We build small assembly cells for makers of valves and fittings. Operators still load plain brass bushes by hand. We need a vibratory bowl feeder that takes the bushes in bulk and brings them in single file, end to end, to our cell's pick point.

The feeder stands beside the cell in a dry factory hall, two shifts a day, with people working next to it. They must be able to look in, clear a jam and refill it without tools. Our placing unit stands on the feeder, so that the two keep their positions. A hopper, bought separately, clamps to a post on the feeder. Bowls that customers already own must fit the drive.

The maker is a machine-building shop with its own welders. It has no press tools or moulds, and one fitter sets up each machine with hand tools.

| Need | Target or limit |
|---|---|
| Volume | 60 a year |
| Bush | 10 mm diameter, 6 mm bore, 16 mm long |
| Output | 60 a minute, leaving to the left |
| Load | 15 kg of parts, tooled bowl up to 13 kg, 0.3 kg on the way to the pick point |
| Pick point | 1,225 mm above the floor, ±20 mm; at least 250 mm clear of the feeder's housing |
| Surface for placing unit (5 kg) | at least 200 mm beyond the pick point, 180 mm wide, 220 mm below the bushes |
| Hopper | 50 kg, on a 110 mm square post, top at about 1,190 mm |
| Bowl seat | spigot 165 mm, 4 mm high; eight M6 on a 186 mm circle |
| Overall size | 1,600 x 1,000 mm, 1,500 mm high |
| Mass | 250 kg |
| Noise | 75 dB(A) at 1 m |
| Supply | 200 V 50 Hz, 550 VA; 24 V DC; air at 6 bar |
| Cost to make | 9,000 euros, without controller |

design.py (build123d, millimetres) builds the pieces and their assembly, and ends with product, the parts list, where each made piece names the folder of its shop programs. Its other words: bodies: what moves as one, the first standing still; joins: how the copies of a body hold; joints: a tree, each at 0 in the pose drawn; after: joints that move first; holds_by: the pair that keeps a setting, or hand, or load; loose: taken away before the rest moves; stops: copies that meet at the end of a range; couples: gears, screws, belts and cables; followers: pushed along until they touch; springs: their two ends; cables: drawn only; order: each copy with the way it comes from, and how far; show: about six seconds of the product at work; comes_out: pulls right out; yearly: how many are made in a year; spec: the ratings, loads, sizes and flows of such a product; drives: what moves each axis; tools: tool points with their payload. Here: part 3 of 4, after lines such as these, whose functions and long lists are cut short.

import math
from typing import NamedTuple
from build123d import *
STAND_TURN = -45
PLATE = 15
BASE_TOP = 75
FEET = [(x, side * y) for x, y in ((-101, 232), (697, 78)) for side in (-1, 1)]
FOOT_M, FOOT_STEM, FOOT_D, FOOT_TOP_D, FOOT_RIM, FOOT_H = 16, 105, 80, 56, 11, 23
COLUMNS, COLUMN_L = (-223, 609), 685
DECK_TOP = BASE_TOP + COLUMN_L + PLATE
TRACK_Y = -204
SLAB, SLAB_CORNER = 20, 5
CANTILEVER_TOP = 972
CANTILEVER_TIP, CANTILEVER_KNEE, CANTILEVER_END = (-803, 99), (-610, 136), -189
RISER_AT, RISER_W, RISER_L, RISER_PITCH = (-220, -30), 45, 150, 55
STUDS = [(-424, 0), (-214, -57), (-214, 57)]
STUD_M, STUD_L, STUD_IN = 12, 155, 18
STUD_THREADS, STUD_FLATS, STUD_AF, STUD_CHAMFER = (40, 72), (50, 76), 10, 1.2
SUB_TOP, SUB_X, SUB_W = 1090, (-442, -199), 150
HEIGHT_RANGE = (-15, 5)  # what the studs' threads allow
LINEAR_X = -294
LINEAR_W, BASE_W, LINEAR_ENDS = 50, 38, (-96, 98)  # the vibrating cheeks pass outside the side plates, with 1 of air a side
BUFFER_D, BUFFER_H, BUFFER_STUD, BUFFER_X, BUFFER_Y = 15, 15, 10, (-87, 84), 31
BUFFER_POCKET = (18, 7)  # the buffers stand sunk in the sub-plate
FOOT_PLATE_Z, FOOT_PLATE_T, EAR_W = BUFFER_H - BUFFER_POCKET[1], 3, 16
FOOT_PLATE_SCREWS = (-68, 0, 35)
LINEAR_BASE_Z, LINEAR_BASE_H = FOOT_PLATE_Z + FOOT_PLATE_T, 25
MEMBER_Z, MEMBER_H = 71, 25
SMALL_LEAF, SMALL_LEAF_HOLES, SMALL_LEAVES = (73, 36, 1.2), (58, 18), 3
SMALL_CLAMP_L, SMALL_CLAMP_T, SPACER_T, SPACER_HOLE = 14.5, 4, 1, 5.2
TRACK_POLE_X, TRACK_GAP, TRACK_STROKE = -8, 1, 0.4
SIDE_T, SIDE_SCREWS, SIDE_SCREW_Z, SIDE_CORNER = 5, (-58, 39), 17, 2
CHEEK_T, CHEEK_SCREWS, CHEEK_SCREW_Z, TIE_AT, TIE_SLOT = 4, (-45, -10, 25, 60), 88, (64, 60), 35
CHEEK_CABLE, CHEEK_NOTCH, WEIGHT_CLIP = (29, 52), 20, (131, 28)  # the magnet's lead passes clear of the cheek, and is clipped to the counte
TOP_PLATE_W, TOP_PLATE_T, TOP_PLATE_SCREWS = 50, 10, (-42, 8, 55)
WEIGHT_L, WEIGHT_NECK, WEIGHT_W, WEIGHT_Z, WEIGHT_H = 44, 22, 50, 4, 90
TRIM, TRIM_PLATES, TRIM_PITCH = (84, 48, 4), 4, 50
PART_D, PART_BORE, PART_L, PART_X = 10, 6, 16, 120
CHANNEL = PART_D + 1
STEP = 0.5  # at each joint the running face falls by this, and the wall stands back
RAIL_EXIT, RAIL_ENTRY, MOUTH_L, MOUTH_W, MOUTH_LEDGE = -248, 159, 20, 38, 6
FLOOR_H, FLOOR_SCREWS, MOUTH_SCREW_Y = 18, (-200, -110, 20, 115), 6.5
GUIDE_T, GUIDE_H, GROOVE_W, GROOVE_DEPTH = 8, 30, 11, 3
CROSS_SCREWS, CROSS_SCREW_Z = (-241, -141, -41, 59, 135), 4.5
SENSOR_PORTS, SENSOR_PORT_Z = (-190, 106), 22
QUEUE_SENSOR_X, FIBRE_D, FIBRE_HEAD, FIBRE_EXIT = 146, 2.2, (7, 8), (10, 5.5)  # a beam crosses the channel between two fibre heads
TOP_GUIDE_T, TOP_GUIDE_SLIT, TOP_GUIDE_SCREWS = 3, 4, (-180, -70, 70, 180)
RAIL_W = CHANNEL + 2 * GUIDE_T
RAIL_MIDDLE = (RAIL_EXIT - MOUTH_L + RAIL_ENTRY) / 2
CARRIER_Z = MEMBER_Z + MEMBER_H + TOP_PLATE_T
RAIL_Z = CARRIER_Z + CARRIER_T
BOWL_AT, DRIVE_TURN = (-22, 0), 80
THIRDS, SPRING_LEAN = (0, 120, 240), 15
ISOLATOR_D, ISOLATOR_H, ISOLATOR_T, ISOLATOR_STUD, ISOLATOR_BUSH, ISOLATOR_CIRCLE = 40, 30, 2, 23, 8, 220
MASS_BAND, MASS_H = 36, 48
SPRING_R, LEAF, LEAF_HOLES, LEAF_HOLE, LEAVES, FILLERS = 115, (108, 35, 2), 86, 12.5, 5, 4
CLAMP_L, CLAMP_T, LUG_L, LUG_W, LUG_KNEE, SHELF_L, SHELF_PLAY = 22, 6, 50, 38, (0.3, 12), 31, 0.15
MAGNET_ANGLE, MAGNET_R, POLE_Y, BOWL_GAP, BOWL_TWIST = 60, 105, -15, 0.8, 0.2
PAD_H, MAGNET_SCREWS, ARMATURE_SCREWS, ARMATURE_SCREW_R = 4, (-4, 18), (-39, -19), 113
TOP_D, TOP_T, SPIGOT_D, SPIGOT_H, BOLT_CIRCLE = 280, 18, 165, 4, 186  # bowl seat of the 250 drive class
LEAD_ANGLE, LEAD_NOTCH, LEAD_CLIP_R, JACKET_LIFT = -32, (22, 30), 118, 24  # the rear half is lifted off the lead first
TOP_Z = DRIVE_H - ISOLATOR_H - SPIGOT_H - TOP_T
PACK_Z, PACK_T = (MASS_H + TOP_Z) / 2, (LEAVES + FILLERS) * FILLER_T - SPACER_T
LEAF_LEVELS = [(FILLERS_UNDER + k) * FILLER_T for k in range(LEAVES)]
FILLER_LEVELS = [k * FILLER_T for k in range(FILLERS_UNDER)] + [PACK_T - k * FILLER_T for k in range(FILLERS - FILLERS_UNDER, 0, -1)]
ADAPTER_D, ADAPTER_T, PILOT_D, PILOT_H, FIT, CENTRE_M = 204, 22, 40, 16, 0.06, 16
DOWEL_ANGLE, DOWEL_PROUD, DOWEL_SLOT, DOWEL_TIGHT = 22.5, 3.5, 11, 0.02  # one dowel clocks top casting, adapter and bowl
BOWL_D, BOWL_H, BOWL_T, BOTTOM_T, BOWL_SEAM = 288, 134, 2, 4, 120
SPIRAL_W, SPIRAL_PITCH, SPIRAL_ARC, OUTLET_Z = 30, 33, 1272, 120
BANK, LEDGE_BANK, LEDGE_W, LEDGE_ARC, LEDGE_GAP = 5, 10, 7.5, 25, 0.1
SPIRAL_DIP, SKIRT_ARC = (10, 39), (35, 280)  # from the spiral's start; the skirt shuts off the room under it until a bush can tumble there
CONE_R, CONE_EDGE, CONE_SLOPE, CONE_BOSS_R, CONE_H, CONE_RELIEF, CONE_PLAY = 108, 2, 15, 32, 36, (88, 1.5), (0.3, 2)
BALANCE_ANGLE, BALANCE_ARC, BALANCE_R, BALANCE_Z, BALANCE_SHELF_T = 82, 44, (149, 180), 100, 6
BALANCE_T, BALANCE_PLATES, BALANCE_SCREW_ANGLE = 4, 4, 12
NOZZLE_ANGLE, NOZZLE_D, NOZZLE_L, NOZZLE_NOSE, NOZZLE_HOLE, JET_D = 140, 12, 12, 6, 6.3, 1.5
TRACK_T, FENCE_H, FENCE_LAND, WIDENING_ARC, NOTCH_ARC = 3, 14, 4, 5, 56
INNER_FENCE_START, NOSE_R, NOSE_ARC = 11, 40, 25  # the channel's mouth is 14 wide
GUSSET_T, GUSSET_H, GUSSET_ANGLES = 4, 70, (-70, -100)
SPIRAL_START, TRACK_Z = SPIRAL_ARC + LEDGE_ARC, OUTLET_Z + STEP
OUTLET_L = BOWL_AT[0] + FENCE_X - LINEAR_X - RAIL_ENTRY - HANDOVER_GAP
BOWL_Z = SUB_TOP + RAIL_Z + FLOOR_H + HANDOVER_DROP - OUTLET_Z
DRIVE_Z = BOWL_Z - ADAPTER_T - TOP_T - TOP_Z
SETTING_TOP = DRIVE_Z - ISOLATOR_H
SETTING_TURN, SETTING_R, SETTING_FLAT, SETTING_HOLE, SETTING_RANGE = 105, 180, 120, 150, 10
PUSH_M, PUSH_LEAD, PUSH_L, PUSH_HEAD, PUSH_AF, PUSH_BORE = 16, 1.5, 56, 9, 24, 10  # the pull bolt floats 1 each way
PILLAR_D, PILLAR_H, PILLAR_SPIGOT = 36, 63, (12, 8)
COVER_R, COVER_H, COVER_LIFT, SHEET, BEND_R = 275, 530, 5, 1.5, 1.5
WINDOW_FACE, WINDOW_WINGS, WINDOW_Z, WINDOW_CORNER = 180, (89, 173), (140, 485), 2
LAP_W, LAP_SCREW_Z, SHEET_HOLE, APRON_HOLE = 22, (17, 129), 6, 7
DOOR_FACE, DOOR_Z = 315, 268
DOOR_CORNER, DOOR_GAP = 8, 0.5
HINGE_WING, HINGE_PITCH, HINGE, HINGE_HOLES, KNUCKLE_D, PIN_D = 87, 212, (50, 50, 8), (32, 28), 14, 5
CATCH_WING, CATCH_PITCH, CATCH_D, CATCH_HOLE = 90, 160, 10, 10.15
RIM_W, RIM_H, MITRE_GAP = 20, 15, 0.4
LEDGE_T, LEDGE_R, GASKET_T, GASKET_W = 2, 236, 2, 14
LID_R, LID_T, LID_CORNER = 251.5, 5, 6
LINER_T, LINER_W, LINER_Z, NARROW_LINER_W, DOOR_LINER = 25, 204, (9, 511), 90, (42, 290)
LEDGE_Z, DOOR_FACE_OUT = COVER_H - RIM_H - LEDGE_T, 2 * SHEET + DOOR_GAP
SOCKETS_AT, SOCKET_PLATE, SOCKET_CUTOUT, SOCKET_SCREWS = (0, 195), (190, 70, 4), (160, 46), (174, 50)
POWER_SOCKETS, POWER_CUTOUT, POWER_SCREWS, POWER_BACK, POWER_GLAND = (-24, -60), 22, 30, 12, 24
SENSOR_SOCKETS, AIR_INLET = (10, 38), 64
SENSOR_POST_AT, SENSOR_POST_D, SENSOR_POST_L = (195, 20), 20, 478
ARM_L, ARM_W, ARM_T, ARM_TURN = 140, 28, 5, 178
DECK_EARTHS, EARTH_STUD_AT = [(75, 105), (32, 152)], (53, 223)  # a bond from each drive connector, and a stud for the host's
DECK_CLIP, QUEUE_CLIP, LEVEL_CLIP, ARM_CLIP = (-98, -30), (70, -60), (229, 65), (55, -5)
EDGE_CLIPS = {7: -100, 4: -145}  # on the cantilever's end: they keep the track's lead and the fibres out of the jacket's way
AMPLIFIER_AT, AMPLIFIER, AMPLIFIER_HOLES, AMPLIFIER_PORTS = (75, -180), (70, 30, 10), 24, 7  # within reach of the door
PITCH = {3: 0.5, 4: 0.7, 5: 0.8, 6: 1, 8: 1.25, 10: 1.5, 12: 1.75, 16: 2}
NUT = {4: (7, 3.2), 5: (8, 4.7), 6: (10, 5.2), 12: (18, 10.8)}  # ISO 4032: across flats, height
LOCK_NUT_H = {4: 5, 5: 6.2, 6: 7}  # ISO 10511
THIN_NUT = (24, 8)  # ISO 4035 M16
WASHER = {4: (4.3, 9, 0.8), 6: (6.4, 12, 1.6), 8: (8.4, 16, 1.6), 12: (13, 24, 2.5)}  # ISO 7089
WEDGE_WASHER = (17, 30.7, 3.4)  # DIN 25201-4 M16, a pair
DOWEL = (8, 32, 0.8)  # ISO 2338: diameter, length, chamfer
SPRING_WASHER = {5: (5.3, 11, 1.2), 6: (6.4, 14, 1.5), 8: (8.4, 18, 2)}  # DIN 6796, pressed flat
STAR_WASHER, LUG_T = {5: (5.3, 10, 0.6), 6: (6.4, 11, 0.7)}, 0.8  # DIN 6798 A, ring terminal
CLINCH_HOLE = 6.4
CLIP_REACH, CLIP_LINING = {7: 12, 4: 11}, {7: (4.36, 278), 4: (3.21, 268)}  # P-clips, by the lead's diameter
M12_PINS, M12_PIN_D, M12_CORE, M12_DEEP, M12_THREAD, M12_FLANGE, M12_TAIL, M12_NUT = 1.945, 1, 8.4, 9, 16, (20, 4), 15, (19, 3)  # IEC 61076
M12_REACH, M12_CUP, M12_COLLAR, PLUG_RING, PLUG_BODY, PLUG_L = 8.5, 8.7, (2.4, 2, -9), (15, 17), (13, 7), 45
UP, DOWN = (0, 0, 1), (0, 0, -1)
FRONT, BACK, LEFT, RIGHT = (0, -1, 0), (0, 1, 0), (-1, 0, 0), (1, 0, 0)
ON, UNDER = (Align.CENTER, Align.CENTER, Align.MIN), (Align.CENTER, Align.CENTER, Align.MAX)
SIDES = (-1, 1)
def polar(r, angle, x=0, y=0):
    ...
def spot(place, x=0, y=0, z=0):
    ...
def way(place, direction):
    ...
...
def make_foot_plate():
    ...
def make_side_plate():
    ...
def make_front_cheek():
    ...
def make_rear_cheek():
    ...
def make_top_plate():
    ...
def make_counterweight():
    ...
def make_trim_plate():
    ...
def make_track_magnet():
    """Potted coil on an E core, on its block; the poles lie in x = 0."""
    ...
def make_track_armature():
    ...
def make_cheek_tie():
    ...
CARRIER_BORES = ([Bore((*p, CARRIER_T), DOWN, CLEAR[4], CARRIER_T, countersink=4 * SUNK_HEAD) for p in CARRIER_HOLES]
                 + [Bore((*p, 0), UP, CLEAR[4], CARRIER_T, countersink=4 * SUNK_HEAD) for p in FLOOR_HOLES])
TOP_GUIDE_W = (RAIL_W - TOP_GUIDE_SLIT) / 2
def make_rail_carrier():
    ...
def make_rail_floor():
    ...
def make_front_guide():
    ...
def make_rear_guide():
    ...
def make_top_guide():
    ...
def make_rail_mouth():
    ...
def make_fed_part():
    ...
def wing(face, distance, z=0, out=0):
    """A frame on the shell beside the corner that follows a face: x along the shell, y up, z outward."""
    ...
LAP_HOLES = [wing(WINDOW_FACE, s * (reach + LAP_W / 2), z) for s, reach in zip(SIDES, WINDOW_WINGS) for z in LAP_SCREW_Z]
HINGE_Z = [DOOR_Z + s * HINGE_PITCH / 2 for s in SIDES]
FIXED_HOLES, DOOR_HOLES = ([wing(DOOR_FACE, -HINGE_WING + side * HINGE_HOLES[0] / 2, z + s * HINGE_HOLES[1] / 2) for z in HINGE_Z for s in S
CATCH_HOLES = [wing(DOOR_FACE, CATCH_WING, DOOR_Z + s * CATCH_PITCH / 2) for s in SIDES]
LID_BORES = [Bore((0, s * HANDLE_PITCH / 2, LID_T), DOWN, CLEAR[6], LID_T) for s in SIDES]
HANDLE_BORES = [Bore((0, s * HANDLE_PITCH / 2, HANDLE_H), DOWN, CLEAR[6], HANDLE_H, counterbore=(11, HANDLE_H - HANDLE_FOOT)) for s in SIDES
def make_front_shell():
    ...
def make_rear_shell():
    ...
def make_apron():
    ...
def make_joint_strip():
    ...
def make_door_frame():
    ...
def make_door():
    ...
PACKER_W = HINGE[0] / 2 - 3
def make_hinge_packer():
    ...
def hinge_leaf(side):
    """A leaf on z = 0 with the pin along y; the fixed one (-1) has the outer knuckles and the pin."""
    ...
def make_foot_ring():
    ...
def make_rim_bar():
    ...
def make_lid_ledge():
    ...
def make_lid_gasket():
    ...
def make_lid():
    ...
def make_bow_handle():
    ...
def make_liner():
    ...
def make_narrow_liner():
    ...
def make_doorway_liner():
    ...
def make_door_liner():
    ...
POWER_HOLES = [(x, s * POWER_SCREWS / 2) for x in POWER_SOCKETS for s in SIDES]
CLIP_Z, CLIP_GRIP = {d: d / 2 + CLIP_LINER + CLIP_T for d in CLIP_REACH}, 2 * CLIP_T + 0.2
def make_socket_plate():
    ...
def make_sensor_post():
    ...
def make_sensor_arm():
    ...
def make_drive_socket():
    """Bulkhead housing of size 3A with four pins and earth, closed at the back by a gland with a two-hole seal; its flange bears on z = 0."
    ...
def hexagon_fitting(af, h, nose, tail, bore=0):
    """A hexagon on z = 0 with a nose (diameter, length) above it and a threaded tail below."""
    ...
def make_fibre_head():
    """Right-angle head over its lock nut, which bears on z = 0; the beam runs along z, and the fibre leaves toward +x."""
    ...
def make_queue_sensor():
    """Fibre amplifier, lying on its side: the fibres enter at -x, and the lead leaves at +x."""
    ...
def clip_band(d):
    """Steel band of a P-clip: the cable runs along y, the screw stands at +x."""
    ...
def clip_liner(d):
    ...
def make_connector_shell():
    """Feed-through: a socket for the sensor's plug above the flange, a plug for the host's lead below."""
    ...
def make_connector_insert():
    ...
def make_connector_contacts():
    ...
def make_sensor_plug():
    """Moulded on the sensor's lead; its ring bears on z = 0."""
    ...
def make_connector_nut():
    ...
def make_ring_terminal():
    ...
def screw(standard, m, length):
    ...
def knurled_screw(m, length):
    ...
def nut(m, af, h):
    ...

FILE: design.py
def lock_nut(m):
    (af, h), top = NUT[m], LOCK_NUT_H[m]
    with BuildPart() as part:
        add(nut(m, af, h))
        add(turned([(m / 2, h), (0.47 * af, h), (0.47 * af, (h + top) / 2), (0.4 * af, top), (m / 2, top)]))
    return part.part


def washer(bore, d, t):
    return turned([(bore / 2, 0), (d / 2, 0), (d / 2, t), (bore / 2, t)])


def make_clinch_nut():
    return turned([(2.5, -0.9), (CLINCH_HOLE / 2, -0.9), (CLINCH_HOLE / 2, 0), (4.35, 0), (4.35, 2), (2.5, 2)])


def make_dowel_pin():
    d, length, edge = DOWEL
    with BuildPart() as pin:
        Cylinder(d / 2, length, align=ON)
        chamfer(pin.edges().filter_by(GeomType.CIRCLE), edge)
    return pin.part


def make_catch_magnet():
    return turned([(0, 0), (CATCH_D / 2, 0), (CATCH_D / 2, SHEET + DOOR_GAP), (0, SHEET + DOOR_GAP)])


# Every screw of the two drives, the bowl and the rail goes in with medium thread lock, but for the earth screws and the knurled ones. Friction is taken as 0.15.
# Spring bolts are class 12.9. The stroke turns a pack about its lower bolt with 56 N m and about its upper one with 37.
# The lower bolts take 120 N m in the iron (60 kN) and hold 110. The upper ones take 75 N m (37 kN) and hold 70: they shear the 33 of thread
# in the top casting with 39 MPa and press its seat with 58, where A356 as cast yields at 49 and 85. The armature screws take 12 N m on hard washers: 55 MPa.
# The centre screw takes 80 N m (25 kN), held against by a hook spanner in the adapter's rim; the cone's rim then holds 320 N m, and the stroke asks for 115.
# The side plates' screws are class 10.9 at 14 N m: each holds 12 N m about its axis, and the stroke puts 7 on it.
SCREWS = {
    "Pull bolt": ("ISO4762", 8, 80), "Isolator screw": ("ISO4762", 8, 22), "Spring bolt": ("ISO4762", 12, 65), "Magnet screw": ("ISO4762", 8, 50),
    "Armature screw": ("ISO4762", 8, 25), "Jacket screw": ("ISO7380", 5, 10), "Clip screw": ("ISO7380", 5, 8), "Earth screw": ("ISO4762", 5, 12), "Box screw": ("ISO4762", 5, 12),
    "Adapter screw": ("ISO4762", 6, 25), "Centre screw": ("ISO4762", CENTRE_M, 50), "Balance screw": ("ISO4762", 6, 25), "Outlet screw": ("ISO4762", 4, 10), "Wiper screw": ("ISO4762", 4, 10),
    "Riser screw": ("ISO4762", 10, 35), "Cantilever screw": ("ISO4762", 10, 40),
    "Track magnet screw": ("ISO4762", 4, 25), "Track spring screw": ("ISO4762", 5, 20), "Foot plate screw": ("ISO4762", 4, 10), "Side plate screw": ("ISO4762", 6, 16),
    "Cheek screw": ("ISO7380", 4, 12), "Top plate screw": ("ISO10642", 5, 20), "Weight screw": ("ISO4762", 6, 16), "Trim screw": ("ISO4762", 6, 35),
    "Carrier screw": ("ISO10642", 4, 20), "Guide screw": ("ISO4762", 4, 25), "Port screw": ("ISO7380", 6, 8),
    "Cover screw": ("ISO7380", 6, 22), "Apron screw": ("ISO7380", 5, 8), "Hinge screw": ("ISO10642", 5, 20), "Door screw": ("ISO10642", 5, 16), "Handle screw": ("ISO4762", 6, 25),
    "Socket plate screw": ("ISO4762", 5, 12), "Socket screw": ("ISO7380", 3, 8), "Post screw": ("ISO4762", 8, 30), "Arm screw": ("ISO4762", 8, 20),
    "Amplifier screw": ("ISO4762", 3, 16), "Earth stud": ("ISO4762", 6, 35),
}
KNURLED_SCREWS = {"Outlet cover screw": (4, 10, 8.9), "Top guide screw": (3, 8, 3.8)}  # turned by hand to clear a jam: thread, length, grams

# ================================================================ frames of the assemblies
STAND = Rot(0, 0, STAND_TURN)
COVER = Pos(0, 0, DECK_TOP)
DRIVE = Pos(*BOWL_AT, DRIVE_Z) * Rot(0, 0, DRIVE_TURN)
BOX_FRAME = DRIVE * LEAD_FRAME * Pos(0, 0, MASS_H)
ADAPTER = DRIVE * Pos(0, 0, TOP_Z + TOP_T)
BOWL = Pos(*BOWL_AT, BOWL_Z)
OUTLET = BOWL * OUTLET_FRAME
BALANCE = BOWL * Rot(0, 0, BALANCE_ANGLE) * Pos(0, 0, BALANCE_Z)
LINEAR = Pos(LINEAR_X, TRACK_Y, SUB_TOP)
RAIL = LINEAR * Pos(0, 0, RAIL_Z)
SOCKETS = STAND * Pos(*SOCKETS_AT, DECK_TOP - PLATE - SOCKET_PLATE[2])
ARM = Pos(*SENSOR_POST_AT, DECK_TOP + SENSOR_POST_L) * Rot(0, 0, ARM_TURN)
LID = COVER * Pos(0, 0, LEDGE_Z + LEDGE_T + GASKET_T)
HINGES = [COVER * wing(DOOR_FACE, -HINGE_WING, z, DOOR_FACE_OUT) for z in HINGE_Z]
FLIP = Rot(180, 0, 0)
ISOLATORS = [DRIVE * Pos(*polar(ISOLATOR_CIRCLE / 2, a)) * FLIP for a in THIRDS]
QUEUE_SENSOR = Pos(*AMPLIFIER_AT, DECK_TOP)
FIBRE_HEADS = [RAIL * Plane((QUEUE_SENSOR_X, s * RAIL_W / 2, SENSOR_PORT_Z), x_dir=DOWN, z_dir=(0, s, 0)).location for s in SIDES]
EDGE_SEATS = {d: Plane((CANTILEVER_END, y, CANTILEVER_TOP - SLAB / 2), x_dir=along, z_dir=RIGHT).location for (d, y), along in zip(EDGE_CLIPS.items(), (BACK, FRONT))}
CLIPS = [DRIVE * LEAD_FRAME * Pos(LEAD_CLIP_R, 0, MASS_H) * Rot(0, 0, -90), Pos(*DECK_CLIP, DECK_TOP) * STAND * Pos(-CLIP_REACH[7], 0),
         LINEAR * Plane((WEIGHT_CLIP[0], WEIGHT_W / 2, WEIGHT_CLIP[1]), x_dir=UP, z_dir=BACK).location, EDGE_SEATS[7] * Pos(-CLIP_REACH[7], 0)]
SENSOR_CLIPS = [p * Pos(-CLIP_REACH[4], 0) for p in (Pos(*QUEUE_CLIP, DECK_TOP), Pos(*LEVEL_CLIP, DECK_TOP), ARM * Pos(*ARM_CLIP, ARM_T) * Rot(0, 0, -90), EDGE_SEATS[4])]
POWER, SIGNALS = [SOCKETS * Pos(x, 0, 0) * FLIP for x in POWER_SOCKETS], [SOCKETS * Pos(x, 0, SOCKET_PLATE[2]) for x in SENSOR_SOCKETS]
PLUGS = [p * Pos(0, 0, M12_FLANGE[1]) for p in SIGNALS]
# Each earth terminal lies on a toothed washer, on a spot that is masked from the paint, under a spring washer; the earth stud and the cover's screws have such spots too.
EARTHS = [p * Pos(0, 0, STAR_WASHER[5][2]) for p in (DRIVE * Pos(EARTH_BORE.at) * LEAD_FRAME, *[Pos(*p, DECK_TOP) * Rot(0, 0, turn) for p, turn in zip(DECK_EARTHS, (90, 45))])]
EARTH_STUD = [Pos(*EARTH_STUD_AT, z) * turn for z, turn in ((DECK_TOP, Rot()), (DECK_TOP - PLATE, FLIP))]


def upright(y, thickness):
    """Stands a flat piece in the linear drive, with its front face at y."""
    return LINEAR * Plane.XZ.offset(-y - thickness).location


def screwed(frame, bores, stand_off=0):
    """Places of screws that go into those holes, through so much of other pieces."""
    return [frame * seat(b.at, -Vector(b.along)) * Pos(0, 0, stand_off - (b.counterbore[1] if b.counterbore else 0)) for b in bores]


if __name__ == "__main__":
    S = {**{name: screw(*size) for name, size in SCREWS.items()}, **{name: knurled_screw(m, length) for name, (m, length, _) in KNURLED_SCREWS.items()}}
    column, foot, pillar, push_bolt = make_column(), make_levelling_foot(), make_pillar(), make_push_bolt()
    thin_nut, stud_nut, small_nut, hinge_nut = nut(16, *THIN_NUT), nut(12, *NUT[12]), lock_nut(4), lock_nut(5)
    washer_4, washer_6, washer_8, washer_12 = (washer(*WASHER[m]) for m in (4, 6, 8, 12))
    spring_washers, star_washers = ({m: washer(*sizes) for m, sizes in table.items()} for table in (SPRING_WASHER, STAR_WASHER))
    earth_nut, handle_nut, balance_weight, fibre_head = nut(6, *NUT[6]), lock_nut(6), make_balance_weight(), make_fibre_head()
    leaf, spacer, filler, clamp, magnet, armature = make_leaf_spring(), make_leaf_spacer(), make_pack_filler(), make_clamp_plate(), make_bowl_magnet(), make_bowl_armature()
    isolator_stud, isolator_foot = mount_plate(ISOLATOR_D, ISOLATOR_T, 8, stud=ISOLATOR_STUD), mount_plate(ISOLATOR_D, ISOLATOR_T, 8, ISOLATOR_H, bush=ISOLATOR_BUSH)
    isolator_rubber = mount_rubber(ISOLATOR_D, ISOLATOR_H, ISOLATOR_T, 8, ISOLATOR_BUSH)
    buffer_end, buffer_rubber = mount_plate(BUFFER_D, 1.5, 4, stud=BUFFER_STUD), mount_rubber(BUFFER_D, BUFFER_H, 1.5)
    stud, small_leaf, small_spacer, small_clamp = make_height_stud(), make_track_leaf(), make_track_spacer(), make_track_clamp()
    side_plate, trim_plate, top_guide, rim_bar, strip, packer = make_side_plate(), make_trim_plate(), make_top_guide(), make_rim_bar(), make_joint_strip(), make_hinge_packer()
    liner, doorway_liner, door_liner, fixed_leaf, door_leaf = make_liner(), make_doorway_liner(), make_door_liner(), hinge_leaf(-1), hinge_leaf(1)
    clinch_nut, catch, lug, drive_socket = make_clinch_nut(), make_catch_magnet(), make_ring_terminal(), make_drive_socket()
    bands, linings = ({d: make(d) for d in CLIP_REACH} for make in (clip_band, clip_liner))
    m12_shell, m12_insert, m12_contacts, m12_nut, m12_plug = make_connector_shell(), make_connector_insert(), make_connector_contacts(), make_connector_nut(), make_sensor_plug()
    wiper_seats, tie_seats = screwed(BOWL * WIPER_FRAME, WIPER_BORES, BOWL_T), screwed(upright(-LINEAR_W / 2, LINEAR_W) * Pos(*TIE_AT), TIE_BORES[::-1], CHEEK_T)
    armature_seats, balance_seats = screwed(DRIVE * Pos(0, 0, TOP_Z), TOP_BORES[8:]), screwed(BALANCE, BALANCE_BORES, BALANCE_PLATES * BALANCE_T)
    cover_seats, under_nut = [Pos(*p, DECK_TOP - PLATE) * FLIP for p in RING_HOLES], EARTH_STUD[1] * Pos(0, 0, STAR_WASHER[6][2] + NUT[6][1])
    side_seats = screwed(LINEAR * Pos(0, 0, LINEAR_BASE_Z), LINEAR_BASE_SIDE_BORES, SIDE_T)
    weight_seats, trim_seats = (screwed(LINEAR * Pos(LINEAR_ENDS[1], 0, WEIGHT_Z), *holes) for holes in ((WEIGHT_SIDE_BORES, SIDE_T), (WEIGHT_END_BORES, TRIM_PLATES * TRIM[2])))
    sub_faces = [Pos(x, TRACK_Y + y, z) * turn for x, y in STUDS for z, turn in ((SUB_TOP - SLAB, FLIP), (SUB_TOP, Rot()))]
    stud_feet = [Pos(x, TRACK_Y + y, CANTILEVER_TOP) for x, y in STUDS]
    liner_face = lambda face, along=0: COVER * Rot(0, 0, face) * Plane((COVER_R - SHEET, along, sum(LINER_Z) / 2), x_dir=BACK, z_dir=LEFT).location

    assembly = Compound(children=[
        STAND * Pos(0, 0, BASE_TOP - PLATE) * make_base_plate(),  # Base plate-1

        *[STAND * Pos(x, 0, BASE_TOP) * Rot(0, 0, turn) * column for x, turn in zip(COLUMNS, (0, 180))],  # Column
        STAND * Pos(0, 0, DECK_TOP - PLATE) * make_deck(),  # Deck-1
        STAND * Pos(COLUMNS[1], 0, DECK_TOP) * make_hopper_post(),  # Hopper post-1
        *[STAND * Pos(*p) * foot for p in FEET],  # Levelling foot
        *[STAND * Pos(*p, BASE_TOP - PLATE) * FLIP * thin_nut for p in FEET],  # Foot nut
        *[Pos(*p, DECK_TOP) * pillar for p in PILLARS],  # Pillar

        *[Pos(*p, DECK_TOP + PILLAR_H) * push_bolt for p in PILLARS],  # Push bolt
        *[Pos(*p, SETTING_TOP) * thin_nut for p in PILLARS],  # Push bolt nut
        *[Pos(*p, DECK_TOP + PILLAR_H + PUSH_L + PUSH_HEAD) * spring_washers[8] for p in PILLARS],  # Pull bolt washer
        *[Pos(*p, DECK_TOP + PILLAR_H + PUSH_L + PUSH_HEAD + SPRING_WASHER[8][2]) * S["Pull bolt"] for p in PILLARS],  # Pull bolt
        Pos(*BOWL_AT, SETTING_TOP - PLATE) * make_setting_plate(),  # Setting plate-1
        *[p * isolator_foot for p in ISOLATORS],  # Isolator foot
        *[p * isolator_rubber for p in ISOLATORS],  # Isolator rubber
        *[p * isolator_stud for p in ISOLATORS],  # Isolator stud
        *[p * Pos(0, 0, ISOLATOR_H + PLATE) * S["Isolator screw"] for p in ISOLATORS],  # Isolator screw

        DRIVE * make_counter_mass(),  # Counter-mass-1
        *[DRIVE * m * Pos(MAGNET_R, POLE_Y, MASS_H + PAD_H) * magnet for m in MAGNETS],  # Bowl magnet
        *[p * S["Magnet screw"] for p in screwed(DRIVE, MASS_UNDER_BORES[3:])],  # Magnet screw
        BOX_FRAME * make_terminal_box(),  # Terminal box-1
        *[DRIVE * Pos(*p, MASS_H + 3) * S["Box screw"] for p in BOX_HOLES],  # Box screw
        *[p * bands[7] for p in CLIPS],  # Cable clip
        *[p * linings[7] for p in CLIPS],  # Clip liner
        *[p * bands[4] for p in SENSOR_CLIPS],  # Sensor clip
        *[p * linings[4] for p in SENSOR_CLIPS],  # Sensor clip liner
        *[p * Pos(CLIP_REACH[d], 0, CLIP_GRIP) * S["Clip screw"] for d, places in ((7, CLIPS), (4, SENSOR_CLIPS)) for p in places],  # Clip screw
        *[p * lug for p in EARTHS],  # Earth terminal
        *[p * Pos(0, 0, -STAR_WASHER[5][2]) * star_washers[5] for p in EARTHS],  # Earth lock washer
        *[p * Pos(0, 0, LUG_T) * spring_washers[5] for p in EARTHS],  # Earth spring washer
        *[p * Pos(0, 0, LUG_T + SPRING_WASHER[5][2]) * S["Earth screw"] for p in EARTHS],  # Earth screw
        *[p * star_washers[6] for p in EARTH_STUD + cover_seats],  # Bonding washer
        EARTH_STUD[0] * Pos(0, 0, STAR_WASHER[6][2]) * S["Earth stud"],  # Earth stud-1
        *[under_nut * Pos(0, 0, z) * earth_nut for z in (-NUT[6][1], WASHER[6][2] + SPRING_WASHER[6][2])],  # Earth stud nut
        under_nut * washer_6,  # Earth stud washer-1
        under_nut * Pos(0, 0, WASHER[6][2]) * spring_washers[6],  # Earth stud spring washer-1
        *[DRIVE * p * Pos(0, 0, z) * leaf for p in PACKS for z in LEAF_LEVELS],  # Leaf spring
        *[DRIVE * p * Pos(s * LEAF_HOLES / 2, 0, z - SPACER_T) * spacer for s in SIDES for p in PACKS for z in LEAF_LEVELS[1:]],  # Leaf spacer
        *[DRIVE * p * Pos(s * LEAF_HOLES / 2, 0, z) * filler for s in SIDES for p in PACKS for z in FILLER_LEVELS],  # Pack filler
        *[DRIVE * p * Pos(0, 0, PACK_T) * clamp for p in LOWER_SEATS + UPPER_SEATS],  # Clamp plate
        *[DRIVE * p * Pos(0, 0, PACK_T + CLAMP_T) * S["Spring bolt"] for p in LOWER_SEATS + UPPER_SEATS],  # Spring bolt
        DRIVE * Pos(0, 0, TOP_Z) * make_top_casting(),  # Top casting-1
        *[DRIVE * m * Pos(MAGNET_R, POLE_Y, TOP_Z - PAD_H) * armature for m in MAGNETS],  # Bowl armature
        *[p * washer_8 for p in armature_seats],  # Armature washer
        *[p * Pos(0, 0, WASHER[8][2]) * S["Armature screw"] for p in armature_seats],  # Armature screw
        Pos(*BOWL_AT, DRIVE_Z + MASS_BAND) * make_jacket(),  # Jacket-1
        Pos(*BOWL_AT, DRIVE_Z + MASS_BAND) * make_rear_jacket(),  # Rear jacket-1
        *[DRIVE * p * S["Jacket screw"] for p in JACKET_SCREWS],  # Jacket screw

        ADAPTER * make_bowl_adapter(),  # Bowl adapter-1
        *[p * S["Adapter screw"] for p in screwed(ADAPTER, ADAPTER_BORES)],  # Adapter screw
        ADAPTER * Pos(*DOWEL_AT, ADAPTER_T + DOWEL_PROUD - DOWEL[1]) * make_dowel_pin(),  # Dowel pin-1
        BOWL * make_bowl_bottom(),  # Bowl bottom-1
        BOWL * make_bowl_wall(),  # Bowl wall-1
        BOWL * wound_place(SPIRAL_START, SPIRAL_W, BANK) * make_spiral_track(),  # Spiral track-1
        BOWL * wound_place(LEDGE_ARC - LEDGE_GAP, LEDGE_W, LEDGE_BANK, 2 * STEP) * make_selector_ledge(),  # Selector ledge-1
        BOWL * Rot(0, 0, SPIRAL_START - SKIRT_ARC[0]) * Pos(0, 0, BOTTOM_T) * make_skirt(),  # Skirt-1
        BOWL * SKIRT_END * Plane((0, 0, BOTTOM_T), RIGHT, FRONT).location * make_skirt_end(),  # Skirt end-1
        BOWL * Pos(0, 0, BOTTOM_T) * Rot(0, 0, SPIRAL_START) * make_bowl_lining(),  # Bowl lining-1
        BOWL * WIPER_FRAME * make_wiper(),  # Wiper-1
        *[p * washer_4 for p in wiper_seats],  # Wiper washer
        *[p * Pos(0, 0, WASHER[4][2]) * S["Wiper screw"] for p in wiper_seats],  # Wiper screw
        BOWL * NOZZLE_FRAME * make_air_nozzle(),  # Air nozzle-1
        BOWL * NOZZLE_FRAME * Pos(0, 0, NOZZLE_L) * hexagon_fitting(9, 6, (9, 10), (5, 4), 2.5),  # Air fitting-1
        BOWL * FENCE_FRAME * Pos(0, 0, -TRACK_T) * make_outer_track(),  # Outer track-1
        BOWL * FENCE_FRAME * make_outer_fence(),  # Outer fence-1
        BOWL * FENCE_FRAME * Rot(0, 0, -INNER_FENCE_START) * make_inner_fence(),  # Inner fence-1
        BOWL * Rot(0, 0, GUSSET_ANGLES[0]) * Plane((BOWL_D / 2, GUSSET_T / 2, TRACK_Z - TRACK_T), RIGHT, FRONT).location * make_short_gusset(),  # Short gusset-1
        BOWL * Rot(0, 0, GUSSET_ANGLES[1]) * Plane((BOWL_D / 2, GUSSET_T / 2, TRACK_Z - TRACK_T), RIGHT, FRONT).location * make_long_gusset(),  # Long gusset-1
        OUTLET * make_outlet(),  # Outlet-1
        OUTLET * Pos(-OUTLET_L / 2, 0, OUTLET_TOP) * make_outlet_cover(),  # Outlet cover-1
        *[p * S["Outlet screw"] for p in screwed(OUTLET, OUTLET_BORES[:2], TRACK_T)],  # Outlet screw
        *[p * S["Outlet cover screw"] for p in screwed(OUTLET, OUTLET_BORES[2:], TOP_GUIDE_T)],  # Outlet cover screw
        BALANCE * make_balance_shelf(),  # Balance shelf-1
        *[BALANCE * Pos(0, 0, BALANCE_SHELF_T + k * BALANCE_T) * balance_weight for k in range(BALANCE_PLATES)],  # Balance weight
        *[p * spring_washers[6] for p in balance_seats],  # Balance washer
        *[p * Pos(0, 0, SPRING_WASHER[6][2]) * S["Balance screw"] for p in balance_seats],  # Balance screw
        BOWL * make_bowl_cone(),  # Bowl cone-1
        BOWL * Pos(0, 0, CONE_H) * washer(*WEDGE_WASHER),  # Centre washer-1
        BOWL * Pos(0, 0, CONE_H + WEDGE_WASHER[2]) * S["Centre screw"],  # Centre screw-1

        Pos(*RISER_AT, DECK_TOP) * make_riser(),  # Riser-1
        *[Pos(*p, DECK_TOP - PLATE) * FLIP * S["Riser screw"] for p in RISER_SCREWS],  # Riser screw
        Pos(CANTILEVER_X, TRACK_Y, CANTILEVER_TOP - SLAB) * make_cantilever(),  # Cantilever-1
        *[Pos(*p, CANTILEVER_TOP) * S["Cantilever screw"] for p in RISER_SCREWS],  # Cantilever screw
        *[p * Pos(0, 0, -STUD_IN) * stud for p in stud_feet],  # Height stud
        *[p * washer_12 for p in stud_feet],  # Stud washer
        *[p * Pos(0, 0, WASHER[12][2]) * stud_nut for p in stud_feet],  # Stud nut
        *[p * washer_12 for p in sub_faces],  # Height washer
        *[p * Pos(0, 0, WASHER[12][2]) * stud_nut for p in sub_faces],  # Height nut
        LINEAR * Pos(0, 0, -SLAB) * make_sub_plate(),  # Sub-plate-1

        *[LINEAR * Pos(*p, z) * turn * buffer_end for p in BUFFERS for z, turn in ((-BUFFER_POCKET[1], Rot()), (FOOT_PLATE_Z, FLIP))],  # Buffer stud
        *[LINEAR * Pos(*p, -BUFFER_POCKET[1]) * buffer_rubber for p in BUFFERS],  # Buffer rubber
        *[LINEAR * Pos(*p, LINEAR_BASE_Z) * small_nut for p in BUFFERS],  # Buffer nut
        LINEAR * Pos(0, 0, FOOT_PLATE_Z) * make_foot_plate(),  # Foot plate-1
        *[LINEAR * Pos(x, 0, FOOT_PLATE_Z) * FLIP * S["Foot plate screw"] for x in FOOT_PLATE_SCREWS],  # Foot plate screw
        LINEAR * Pos(0, 0, LINEAR_BASE_Z) * make_linear_base(),  # Linear base-1
        LINEAR * Pos(TRACK_POLE_X, 0, LINEAR_BASE_Z + LINEAR_BASE_H) * make_track_magnet(),  # Track magnet-1
        LINEAR * Pos(TRACK_POLE_X, 0, MEMBER_Z) * make_track_armature(),  # Track armature-1
        *[p * S["Track magnet screw"] for p in screwed(LINEAR * Pos(0, 0, LINEAR_BASE_Z), LINEAR_BASE_BORES[:2]) + screwed(LINEAR * Pos(0, 0, MEMBER_Z), MEMBER_BORES[:2])],  # Track magnet screw
        LINEAR * Pos(0, 0, MEMBER_Z) * make_vibrating_member(),  # Vibrating member-1
        *[LINEAR * p * Pos(0, 0, z) * small_leaf for p in SMALL_PACKS for z in SMALL_LEVELS],  # Track leaf spring
        *[LINEAR * p * Pos(s * SMALL_LEAF_HOLES[0] / 2, 0, z - SPACER_T) * small_spacer for s in SIDES for p in SMALL_PACKS for z in SMALL_LEVELS],  # Track spacer
        *[LINEAR * p * Pos(s * SMALL_LEAF_HOLES[0] / 2, 0, SMALL_PACK_T) * small_clamp for s in SIDES for p in SMALL_PACKS],  # Track clamp
        *[LINEAR * p * Pos(s * SMALL_LEAF_HOLES[0] / 2, y, SMALL_PACK_T + SMALL_CLAMP_T) * S["Track spring screw"] for s in SIDES for p in SMALL_PACKS for _, y in SMALL_HOLES],  # Track spring screw
        *[upright(y, SIDE_T) * side_plate for y in (-BASE_W / 2 - SIDE_T, BASE_W / 2)],  # Side plate
        *[p * spring_washers[6] for p in side_seats],  # Side plate washer
        *[p * Pos(0, 0, SPRING_WASHER[6][2]) * S["Side plate screw"] for p in side_seats],  # Side plate screw
        LINEAR * Pos(LINEAR_ENDS[1], 0, WEIGHT_Z) * make_counterweight(),  # Counterweight-1
        *[p * spring_washers[6] for p in weight_seats + trim_seats],  # Weight washer
        *[p * Pos(0, 0, SPRING_WASHER[6][2]) * S["Weight screw"] for p in weight_seats],  # Weight screw
        *[LINEAR * Plane((LINEAR_ENDS[1] + WEIGHT_L + k * TRIM[2], 0, WEIGHT_Z + WEIGHT_H / 2), UP, RIGHT).location * trim_plate for k in range(TRIM_PLATES)],  # Trim plate
        *[p * Pos(0, 0, SPRING_WASHER[6][2]) * S["Trim screw"] for p in trim_seats],  # Trim screw
        upright(-LINEAR_W / 2 - CHEEK_T, CHEEK_T) * make_front_cheek(),  # Front cheek-1
        upright(LINEAR_W / 2, CHEEK_T) * make_rear_cheek(),  # Rear cheek-1
        upright(-LINEAR_W / 2, LINEAR_W) * Pos(*TIE_AT) * make_cheek_tie(),  # Cheek tie-1
        *[p * washer_4 for p in tie_seats],  # Tie washer
        *[p * S["Cheek screw"] for p in screwed(LINEAR * Pos(0, 0, MEMBER_Z), MEMBER_SIDE_BORES, CHEEK_T) + [p * Pos(0, 0, WASHER[4][2]) for p in tie_seats]],  # Cheek screw
        LINEAR * Pos(0, 0, MEMBER_Z + MEMBER_H) * make_top_plate(),  # Top plate-1
        *[LINEAR * Pos(x, 0, CARRIER_Z) * S["Top plate screw"] for x in TOP_PLATE_SCREWS],  # Top plate screw

        LINEAR * Pos(0, 0, CARRIER_Z) * make_rail_carrier(),  # Rail carrier-1
        *[p * S["Carrier screw"] for p in screwed(LINEAR * Pos(0, 0, CARRIER_Z), CARRIER_BORES)],  # Carrier screw
        RAIL * make_rail_floor(),  # Rail floor-1
        RAIL * Pos(RAIL_EXIT, 0, 0) * make_rail_mouth(),  # Rail mouth-1
        RAIL * Pos(0, -(CHANNEL + GUIDE_T) / 2, 0) * make_front_guide(),  # Front guide-1
        RAIL * Pos(0, (CHANNEL + GUIDE_T) / 2, 0) * make_rear_guide(),  # Rear guide-1
        *[RAIL * seat((x, -RAIL_W / 2, CROSS_SCREW_Z), FRONT) * S["Guide screw"] for x in CROSS_SCREWS],  # Guide screw
        *[RAIL * seat((x, -RAIL_W / 2, SENSOR_PORT_Z), FRONT) * washer_6 for x in SENSOR_PORTS],  # Port washer
        *[RAIL * seat((x, -RAIL_W / 2 - WASHER[6][2], SENSOR_PORT_Z), FRONT) * S["Port screw"] for x in SENSOR_PORTS],  # Port screw
        *[RAIL * Pos(RAIL_MIDDLE, 0, GUIDE_H) * Rot(0, 0, turn) * Pos(0, (RAIL_W - TOP_GUIDE_W) / 2, 0) * top_guide for turn in (0, 180)],  # Top guide
        *[RAIL * Pos(RAIL_MIDDLE + x, s * (CHANNEL + GUIDE_T) / 2, GUIDE_H + TOP_GUIDE_T) * S["Top guide screw"] for x in TOP_GUIDE_SCREWS for s in SIDES],  # Top guide screw
        *[p * fibre_head for p in FIBRE_HEADS],  # Fibre head
        RAIL * seat((PART_X, 0, FLOOR_H + PART_D / 2), LEFT) * make_fed_part(),  # Fed part-1

        SOCKETS * make_socket_plate(),  # Socket plate-1
        *[SOCKETS * Pos(*p) * FLIP * S["Socket plate screw"] for p in SOCKET_HOLES],  # Socket plate screw
        *[p * drive_socket for p in POWER],  # Drive connector
        *[SOCKETS * Pos(*p, -3) * FLIP * S["Socket screw"] for p in POWER_HOLES],  # Socket screw
        *[p * m12_shell for p in SIGNALS],  # Sensor connector
        *[p * m12_insert for p in SIGNALS],  # Connector insert
        *[p * m12_contacts for p in SIGNALS],  # Connector contacts
        *[p * Pos(0, 0, 2 - SOCKET_PLATE[2]) * m12_nut for p in SIGNALS],  # Connector nut
        *[p * m12_plug for p in PLUGS],  # Sensor plug
        SOCKETS * Pos(AIR_INLET, 0, 0) * FLIP * hexagon_fitting(14, 4, (10, 10), (12, 18), 2.5),  # Air inlet-1
        QUEUE_SENSOR * make_queue_sensor(),  # Queue sensor-1
        *[Pos(*p, DECK_TOP + AMPLIFIER[2]) * S["Amplifier screw"] for p in AMPLIFIER_SCREWS],  # Amplifier screw
        Pos(*SENSOR_POST_AT, DECK_TOP) * make_sensor_post(),  # Sensor post-1
        Pos(*SENSOR_POST_AT, DECK_TOP - PLATE) * FLIP * S["Post screw"],  # Post screw-1
        ARM * make_sensor_arm(),  # Sensor arm-1
        ARM * Pos(0, 0, ARM_T) * S["Arm screw"],  # Arm screw-1
        ARM * Pos(ARM_L, 0, ARM_T) * hexagon_fitting(17, 4, (11, 5), (12, 40)),  # Level sensor-1

        COVER * make_foot_ring(),  # Foot ring-1
        COVER * make_front_shell(),  # Front shell-1
        COVER * make_rear_shell(),  # Rear shell-1
        COVER * Pos(0, 0, LEDGE_Z) * make_lid_ledge(),  # Lid ledge-1
        *[COVER * Rot(0, 0, 45 * k) * Pos(0, COVER_R - SHEET - RIM_W / 2, COVER_H - RIM_H / 2) * rim_bar for k in range(8)],  # Rim bar
        COVER * make_door_frame(),  # Door frame-1
        *[COVER * p * Pos(0, 0, -SHEET) * FLIP * clinch_nut for p in LAP_HOLES],  # Clinch nut
        *[COVER * p * catch for p in CATCH_HOLES],  # Catch magnet
        *[p * Pos(0, 0, STAR_WASHER[6][2]) * S["Cover screw"] for p in cover_seats],  # Cover screw
        COVER * make_apron(),  # Apron-1
        *[COVER * wing(WINDOW_FACE, s * (reach + LAP_W / 2), sum(LAP_SCREW_Z) / 2, SHEET) * strip for s, reach in zip(SIDES, WINDOW_WINGS)],  # Joint strip
        *[COVER * p * Pos(0, 0, 2 * SHEET) * S["Apron screw"] for p in LAP_HOLES],  # Apron screw
        COVER * make_door(),  # Door-1
        *[p * Pos((PACKER_W - HINGE[0]) / 2, 0, -SHEET - DOOR_GAP) * packer for p in HINGES],  # Hinge packer
        *[p * fixed_leaf for p in HINGES],  # Hinge fixed leaf
        *[p * door_leaf for p in HINGES],  # Hinge door leaf
        *[COVER * p * Pos(0, 0, DOOR_FACE_OUT + HINGE[2]) * S["Hinge screw"] for p in FIXED_HOLES],  # Hinge screw
        *[COVER * p * Pos(0, 0, DOOR_FACE_OUT + HINGE[2]) * S["Door screw"] for p in DOOR_HOLES],  # Door screw
        *[COVER * p * Pos(0, 0, out) * FLIP * hinge_nut for holes, out in ((FIXED_HOLES, -SHEET), (DOOR_HOLES, SHEET + DOOR_GAP)) for p in holes],  # Hinge nut
        *[liner_face(face) * liner for face in (45, 90, 135, 270)],  # Liner
        *[liner_face(DOOR_FACE + turn) * Rot(0, 0, 4 * turn) * doorway_liner for turn in (0, 45)],  # Doorway liner
        liner_face(WINDOW_FACE, (NARROW_LINER_W - LINER_W) / 2) * make_narrow_liner(),  # Narrow liner-1
        *[COVER * wing(DOOR_FACE, s * (DOOR_LINER[0] / 2 + LINER_T / 2), DOOR_Z, SHEET + DOOR_GAP) * FLIP * door_liner for s in SIDES],  # Door liner
        COVER * Pos(0, 0, LEDGE_Z + LEDGE_T) * make_lid_gasket(),  # Lid gasket-1
        LID * make_lid(),  # Lid-1
        LID * Pos(0, 0, LID_T) * make_bow_handle(),  # Bow handle-1
        *[LID * Pos(*b.at[:2]) * FLIP * washer_6 for b in LID_BORES],  # Handle washer
        *[LID * Pos(*b.at[:2], -WASHER[6][2]) * FLIP * handle_nut for b in LID_BORES],  # Handle nut
        *[p * S["Handle screw"] for p in screwed(LID * Pos(0, 0, LID_T), HANDLE_BORES)],  # Handle screw
    ])


def copies(name, first, last=0):
    """Copies 1 to first, or first to last."""
    return [f"{name}-{k}" for k in (range(first, last + 1) if last else range(1, first + 1))]


def one(*names):
    return [f"{name}-1" for name in names]


def thread(male, d, pitch, start, end):
    return {"male": male, "d": d, "pitch": pitch, "from": list(start), "to": list(end)}


def threads(bores):
    return [thread(False, b.d, b.pitch, b.at, Vector(b.at) + Vector(b.along) * b.depth) for b in bores if b.pitch]


def made(name, material, finish, **more):
    return {name: {"folder": name.lower().replace(" ", "_").replace("-", "_"), "material": material, "finish": finish, **more}}


def bought(name, what, material="", finish="", grams=0, **more):
    return {name: {"bought": what, **({"material": material, "finish": finish, "grams": grams} if material else {}), **more}}


def put(names, direction=UP, travel=100):
    return {"put": [names] if isinstance(names, str) else names, "from": list(direction), "travel": travel}


def group(name, first, *steps):
    return {"group": name, "steps": [{"put": [first] if isinstance(first, str) else first}, *steps]}

def ends(name, count, packs, i):
    """The copies in pack i, layer by layer: each as a pair, of the lower end and the upper one."""
    return [[f"{name}-{(end * packs + i) * count + k + 1}" for end in (0, 1)] for k in range(count)]


def stack(name, leaves, under, spacers, over, out):
    """A spring pack, laid up with a spacer between the leaves at each end."""
    layers = [layer for pair in zip(spacers, leaves[1:]) for layer in pair] + over
    return group(name, leaves[0], *[put(layer, out, 20) for layer in layers], *[put(layer, -Vector(out), 20) for layer in under[::-1]])


def outward(angle):
    return (*polar(1, angle), 0)


def lead(d, finish, *points):
    return {"d": d, "finish": finish, "through": [[body, list(at), list(along)] for body, at, along in points]}


def via(body, frame, at, along):
    return body, spot(frame, *at), way(frame, along)


def through(clip, d, reach):
    """A lead's straight run through a clip on the stand."""
    return [via("stand", clip, (0, s * reach, CLIP_Z[d]), (0, math.copysign(1, reach), 0)) for s in SIDES]


def out_of_the_way(k):
    """Where the other height nuts stand while one is run through its range; the first one carries the sub-plate."""
    lowest, highest = HEIGHT_TURNS
    places = [lowest if k % 2 else highest, highest, lowest, highest, lowest, highest]
    return {name: turns for i, (name, turns) in enumerate(zip(HEIGHT_NUTS, places)) if i != k}


STEEL, SHEET_STEEL, FREE_CUTTING, STAINLESS, ALUMINIUM = "mild steel S235", "steel DC01", "free-cutting steel 11SMnPb30", "stainless steel 304", "aluminium 6061-T6"
GREY, ZINC, BRIGHT, ANODISED, FACED = "#b2b5ca paint", "zinc steel", "stainless steel", "aluminium", "#9a9db0 plastic"
BOWL_SOLENOID, TRACK_SOLENOID = "oscillating solenoid with armature, 200 V 50 Hz 175 VA, potted, IP54", "oscillating solenoid with armature, 200 V 50 Hz 30 VA, potted, class F, IP54"
ISOLATOR, BUFFER, DOOR_HINGE = "rubber buffer mount 40 x 30 M8, stud 23 mm and tapped hole", "rubber buffer mount 15 x 15 M4, two studs 10 mm", "polyamide hinge 50 x 50, steel pin, 180 degrees"
P_CLIP, M12_SOCKET = {d: f"P-clip {d} mm, band 12 wide, rubber-lined steel, M5" for d in CLIP_REACH}, "circular connector M12 A, 4 pins, panel feed-through, socket to plug, 250 V, 4 A, IP67"
WORLD = Location()
N_SPACERS, N_FILLERS, N_SMALL_SPACERS = 3 * (LEAVES - 1), 3 * FILLERS, 2 * SMALL_LEAVES
SETTING_TURNS, HEIGHT_TURNS = 360 * SETTING_RANGE / PUSH_LEAD, [360 * h / PITCH[STUD_M] for h in HEIGHT_RANGE]
LOCK_NUTS, HEIGHT_NUTS = [f"lock nut {k}" for k in (1, 2, 3)], [f"height nut {k}" for k in range(1, 7)]
DOOR_OUT, WINDOW_OUT = outward(DOOR_FACE), [outward(WINDOW_FACE), outward(WINDOW_FACE + 45)]
BOWL_WELDS = [("Bowl bottom", "Bowl wall"), ("Bowl wall", "Balance shelf"), ("Bowl wall", "Spiral track"), ("Bowl wall", "Selector ledge"),
              ("Bowl bottom", "Skirt"), ("Bowl bottom", "Skirt end"), ("Bowl wall", "Air nozzle"),
              ("Bowl wall", "Outer track"), ("Bowl wall", "Short gusset"), ("Bowl wall", "Long gusset"), ("Outer track", "Short gusset"), ("Outer track", "Long gusset"),
              ("Outer track", "Outer fence"), ("Outer track", "Inner fence")]
COVER_WELDS = [("Foot ring", "Front shell"), ("Foot ring", "Rear shell"), ("Front shell", "Rear shell"), ("Front shell", "Lid ledge"), ("Rear shell", "Lid ledge"), ("Front shell", "Door frame")]

product = {
    "name": "Vibratory bowl feeder with linear track, sound cover and stand",
    "yearly": 60,
    "pieces": {
        **made("Base plate", STEEL, GREY), **made("Column", STEEL, GREY), **made("Deck", STEEL, GREY), **made("Hopper post", STEEL, GREY), **made("Pillar", STEEL, GREY),
        **bought("Levelling foot", "machine foot M16 x 82, base 80, rubber pad, 800 kg", "zinc steel", ZINC, 480, threads=[thread(True, FOOT_M, PITCH[FOOT_M], (0, 0, FOOT_H), (0, 0, FOOT_STEM))]),  # pad, base and stem are one piece
        **bought("Foot nut", "ISO4035 M16"),
        **made("Push bolt", FREE_CUTTING, ZINC, threads=[thread(True, PUSH_M, PUSH_LEAD, (0, 0, 0), (0, 0, PUSH_L - PUSH_RELIEF[1]))]),
        **bought("Push bolt nut", "ISO4035 M16x1.5"), **bought("Pull bolt washer", "spring washer DIN 6796 M8", "spring steel", ZINC, 3),
        **made("Setting plate", STEEL, GREY, threads=threads(SETTING_BORES)),
        **bought("Isolator foot", ISOLATOR, "zinc steel", ZINC, 22, threads=[thread(False, 8, PITCH[8], (0, 0, ISOLATOR_H), (0, 0, ISOLATOR_H - ISOLATOR_BUSH))]),
        **bought("Isolator rubber", ISOLATOR, "rubber NR", "black", 37, flexible=True),
        **bought("Isolator stud", ISOLATOR, "zinc steel", ZINC, 28, threads=[thread(True, 8, PITCH[8], (0, 0, 0), (0, 0, -ISOLATOR_STUD))]),
        **made("Counter-mass", "cast iron", GREY), **made("Top casting", "aluminium A356", "aluminium"), **made("Jacket", SHEET_STEEL, GREY), **made("Rear jacket", SHEET_STEEL, GREY),
        **made("Leaf spring", "spring steel", "blackened steel"), **made("Leaf spacer", SHEET_STEEL, ZINC), **made("Pack filler", STEEL, ZINC), **made("Clamp plate", "steel C45", ZINC),
        **bought("Bowl magnet", BOWL_SOLENOID, "electrical steel and copper", "dark red paint", 1250, threads=threads(MAGNET_BORES)),
        **bought("Bowl armature", BOWL_SOLENOID, "electrical steel", "blackened steel", 620, threads=threads(ARMATURE_BORES)),
        **bought("Terminal box", "terminal box 50 x 50 x 30 with 3-pole terminal strip, one cable gland M12 and four M8, 250 V 10 A, IP54", "PA6 V0", "grey plastic", 63),
        **bought("Cable clip", P_CLIP[7], "zinc steel", ZINC, 4.7), **bought("Clip liner", P_CLIP[7], "rubber", "black rubber", 0.8, flexible=True),
        **bought("Sensor clip", P_CLIP[4], "zinc steel", ZINC, 3.8), **bought("Sensor clip liner", P_CLIP[4], "rubber", "black rubber", 0.5, flexible=True),
        **{k: v for name, m, grams in (("Earth spring washer", 5, 0.7), ("Earth stud spring washer", 6, 1.4), ("Side plate washer", 6, 1.4), ("Weight washer", 6, 1.4), ("Balance washer", 6, 1.4))
           for k, v in bought(name, f"spring washer DIN 6796 M{m}", "spring steel", ZINC, grams).items()},
        **bought("Earth terminal", "crimp ring terminal M5, 1.5-2.5 mm2", "copper", "tin", 1), **bought("Earth lock washer", "toothed lock washer DIN 6798 A M5", "spring steel", ZINC, 0.3),
        **bought("Bonding washer", "toothed lock washer DIN 6798 A M6", "spring steel", ZINC, 0.4), **bought("Earth stud nut", "ISO4032 M6"), **bought("Earth stud washer", "ISO7089 M6"),
        **bought("Armature washer", "ISO7089 M8"),
        **made("Bowl adapter", ALUMINIUM, ANODISED), **made("Bowl cone", ALUMINIUM, ANODISED),
        **bought("Centre washer", "wedge-lock washer pair DIN 25201-4 M16", "hardened steel", ZINC, 13),  # the glued pair is one piece
        **bought("Dowel pin", f"ISO2338 {DOWEL[0]}x{DOWEL[1]}"), **bought("Wiper washer", "ISO7089 M4"), **bought("Tie washer", "ISO7089 M4"),
        **{k: v for name in ("Bowl bottom", "Balance shelf", "Balance weight", "Bowl wall", "Spiral track", "Wiper", "Air nozzle", "Outer track", "Outer fence", "Inner fence", "Short gusset", "Long gusset",
                             "Selector ledge", "Skirt", "Skirt end", "Outlet", "Outlet cover", "Rail floor", "Rail mouth", "Front guide", "Rear guide", "Top guide") for k, v in made(name, STAINLESS, BRIGHT).items()},
        **made("Bowl lining", "rubber NBR", "#1f6b4a plastic"),
        **bought("Air fitting", "push-in pneumatic fitting M5 for 4 mm hose, 10 bar", "brass", "nickel-plated", 4, threads=[thread(True, 5, PITCH[5], (0, 0, 0), (0, 0, -4))]),
        **made("Riser", ALUMINIUM, ANODISED), **made("Cantilever", ALUMINIUM, GREY, threads=threads(CANTILEVER_BORES)), **made("Sub-plate", STEEL, GREY),
        **made("Height stud", FREE_CUTTING, ZINC, threads=[thread(True, STUD_M, PITCH[STUD_M], (0, 0, a), (0, 0, b)) for a, b in ((0, STUD_THREADS[0]), (STUD_L - STUD_THREADS[1], STUD_L))]),
        **bought("Stud washer", "ISO7089 M12"), **bought("Stud nut", "ISO4032 M12"), **bought("Height washer", "ISO7089 M12"), **bought("Height nut", "ISO4032 M12"),
        **bought("Buffer stud", BUFFER, "zinc steel", ZINC, 3, threads=[thread(True, 4, PITCH[4], (0, 0, 0), (0, 0, -BUFFER_STUD))]),
        **bought("Buffer rubber", BUFFER, "rubber NR", "black", 2.4, flexible=True), **bought("Buffer nut", "ISO10511 M4"),
        **{k: v for name in ("Linear base", "Track clamp", "Foot plate", "Side plate", "Counterweight", "Trim plate", "Socket plate", "Sensor arm") for k, v in made(name, STEEL, ZINC).items()},
        **{k: v for name in ("Front cheek", "Rear cheek", "Vibrating member", "Top plate", "Rail carrier", "Sensor post") for k, v in made(name, ALUMINIUM, ANODISED).items()},
        **made("Track leaf spring", "spring steel", "blackened steel"), **made("Track spacer", SHEET_STEEL, ZINC),
        **bought("Track magnet", TRACK_SOLENOID, "electrical steel and copper", "blackened steel", 330, threads=threads(TRACK_MAGNET_BORES)),
        **bought("Track armature", TRACK_SOLENOID, "electrical steel", "blackened steel", 195, threads=threads(TRACK_ARMATURE_BORES)),
        **bought("Cheek tie", "hexagon standoff M4 x 50, tapped at both ends", "zinc steel", ZINC, 14, threads=threads(TIE_BORES)),
        **bought("Port washer", "ISO7089 M6"),
        **bought("Queue sensor", "fibre-optic amplifier for a through-beam pair, with on and off delay, 10 to 30 V DC", "PC", "black plastic", 25),
        **bought("Fibre head", "right-angle head M4 of a through-beam fibre pair, with lock nut and 2 m of flexible fibre", "brass", "nickel-plated", 3.5, threads=[thread(True, 4, PITCH[4], (0, 0, 0), (0, 0, 0.5 - GUIDE_T))]),
        **bought("Level sensor", "photoelectric sensor M12 x 1 with lock nut, 10 to 30 V DC, IP67", "brass", "nickel-plated", 28, threads=[thread(True, 12, 1, (0, 0, 0), (0, 0, -40))]),
        **bought("Fed part", "plain bush 6 x 10 x 16", "brass", "brass", 7, prop=True),
        **bought("Drive connector", "industrial connector size 3A, 4 pins and earth, bulkhead housing with cable gland M20 and two-hole seal, 250 V 10 A", "zinc", "grey paint", 52),
        **bought("Sensor connector", M12_SOCKET, "brass, nickel plated", "nickel", 22,
                 threads=[thread(True, M12_THREAD, 1.5, (0, 0, -M12_TAIL), (0, 0, 0)), thread(False, 12, 1, (0, 0, -5), (0, 0, 4))]),  # the host's lead screws onto its lower end, M12 x 1
        **bought("Sensor plug", "moulded cable plug M12 A, 4 pins, straight, 250 V, 4 A, IP67", "TPU", "black plastic", 12, threads=[thread(True, 12, 1, (0, 0, -M12_REACH), (0, 0, 0))]),  # ring and body are one piece
        **bought("Connector insert", M12_SOCKET, "pa66", "black plastic", 2), **bought("Connector contacts", M12_SOCKET, "brass, gold plated", "gold", 0.77),
        **bought("Connector nut", M12_SOCKET, "brass, nickel plated", "nickel", 2.8, threads=[thread(False, M12_THREAD, 1.5, (0, 0, -5), (0, 0, -2))]),
        **bought("Air inlet", "push-in bulkhead fitting M12 x 1 for 4 mm hose, 10 bar", "brass", "nickel-plated", 18, threads=[thread(True, 12, 1, (0, 0, 0), (0, 0, -18))]),
        **{k: v for name in ("Front shell", "Rear shell", "Lid ledge", "Door frame", "Apron", "Joint strip", "Door", "Hinge packer") for k, v in made(name, SHEET_STEEL, GREY).items()},
        **made("Foot ring", STEEL, GREY), **made("Rim bar", STEEL, GREY),
        **{k: v for name in ("Liner", "Doorway liner", "Narrow liner", "Door liner") for k, v in made(name, "foam", FACED).items()},
        **made("Lid gasket", "rubber EPDM", "black"), **made("Lid", "PC", "#b2b5ca plastic"),  # the gasket stops the lid rattling, and seals nothing
        **bought("Clinch nut", "CLINCH M5"), **bought("Catch magnet", "MAGNET 10x2"), **bought("Hinge nut", "ISO7040 M5"), **bought("Handle washer", "ISO7089 M6"),
        **bought("Hinge fixed leaf", DOOR_HINGE, "PA6-GF30", FACED, 22), **bought("Hinge door leaf", DOOR_HINGE, "PA6-GF30", FACED, 14),
        **bought("Bow handle", "bow handle 128, polyamide, counterbored from above for M6", "PA6-GF30", FACED, 65), **bought("Handle nut", "ISO7040 M6"),
        **{name: {"bought": f"{standard} M{m}x{length}"} for name, (standard, m, length) in SCREWS.items()},
        **{k: v for name, (m, length, grams) in KNURLED_SCREWS.items()
           for k, v in bought(name, f"knurled screw DIN 464 M{m}x{length}", "zinc steel", ZINC, grams, threads=[thread(True, m, PITCH[m], (0, 0, 0), (0, 0, -length))]).items()},
    },
    "bodies": {
        "stand": one("Base plate"),
        **{f"push bolt {k}": [f"Push bolt-{k}"] for k in (1, 2, 3)}, **{f"lock nut {k}": [f"Push bolt nut-{k}"] for k in (1, 2, 3)},
        "bowl drive": one("Setting plate", "Counter-mass", "Terminal box", "Cable clip", "Clip liner", "Clip screw", "Earth terminal", "Earth lock washer", "Earth spring washer", "Earth screw", "Jacket", "Rear jacket")
        + [c for name in ("Isolator foot", "Isolator rubber", "Isolator stud", "Isolator screw", "Bowl magnet", "Clamp plate", "Spring bolt") for c in copies(name, 3)]
        + copies("Jacket screw", 6) + copies("Magnet screw", 6) + copies("Box screw", 2) + copies("Leaf spring", 3 * LEAVES) + copies("Leaf spacer", N_SPACERS) + copies("Pack filler", N_FILLERS),
        "bowl": one("Top casting", "Bowl adapter", "Dowel pin", "Bowl bottom", "Balance shelf", "Bowl cone", "Bowl wall", "Spiral track", "Bowl lining", "Wiper", "Air nozzle", "Air fitting", "Outer track",
                    "Selector ledge", "Skirt", "Skirt end", "Outer fence", "Inner fence", "Short gusset", "Long gusset", "Outlet", "Outlet cover", "Centre washer", "Centre screw")
        + copies("Bowl armature", 3) + copies("Armature screw", 6) + copies("Adapter screw", 8) + copies("Outlet screw", 2) + copies("Outlet cover screw", 4) + copies("Wiper washer", 2) + copies("Wiper screw", 2)
        + copies("Armature washer", 6) + copies("Balance weight", BALANCE_PLATES) + copies("Balance washer", 2) + copies("Balance screw", 2)
        + copies("Leaf spacer", N_SPACERS + 1, 2 * N_SPACERS) + copies("Pack filler", N_FILLERS + 1, 2 * N_FILLERS) + copies("Clamp plate", 4, 6) + copies("Spring bolt", 4, 6),
        **{f"height nut {k}": [f"Height nut-{k}"] for k in range(1, 7)},
        "linear drive": one("Sub-plate", "Foot plate", "Linear base", "Track magnet", "Counterweight") + copies("Height washer", 6) + copies("Buffer stud", 8)
        + [c for name in ("Buffer rubber", "Buffer nut", "Track spring screw", "Side plate washer", "Side plate screw", "Weight screw") for c in copies(name, 4)]
        + copies("Weight washer", 6) + ["Cable clip-3", "Clip liner-3", "Clip screw-3"]
        + [c for name in ("Track magnet screw", "Track clamp", "Side plate", "Trim screw") for c in copies(name, 2)]
        + copies("Foot plate screw", 3) + copies("Trim plate", TRIM_PLATES) + copies("Track leaf spring", 2 * SMALL_LEAVES) + copies("Track spacer", N_SMALL_SPACERS),
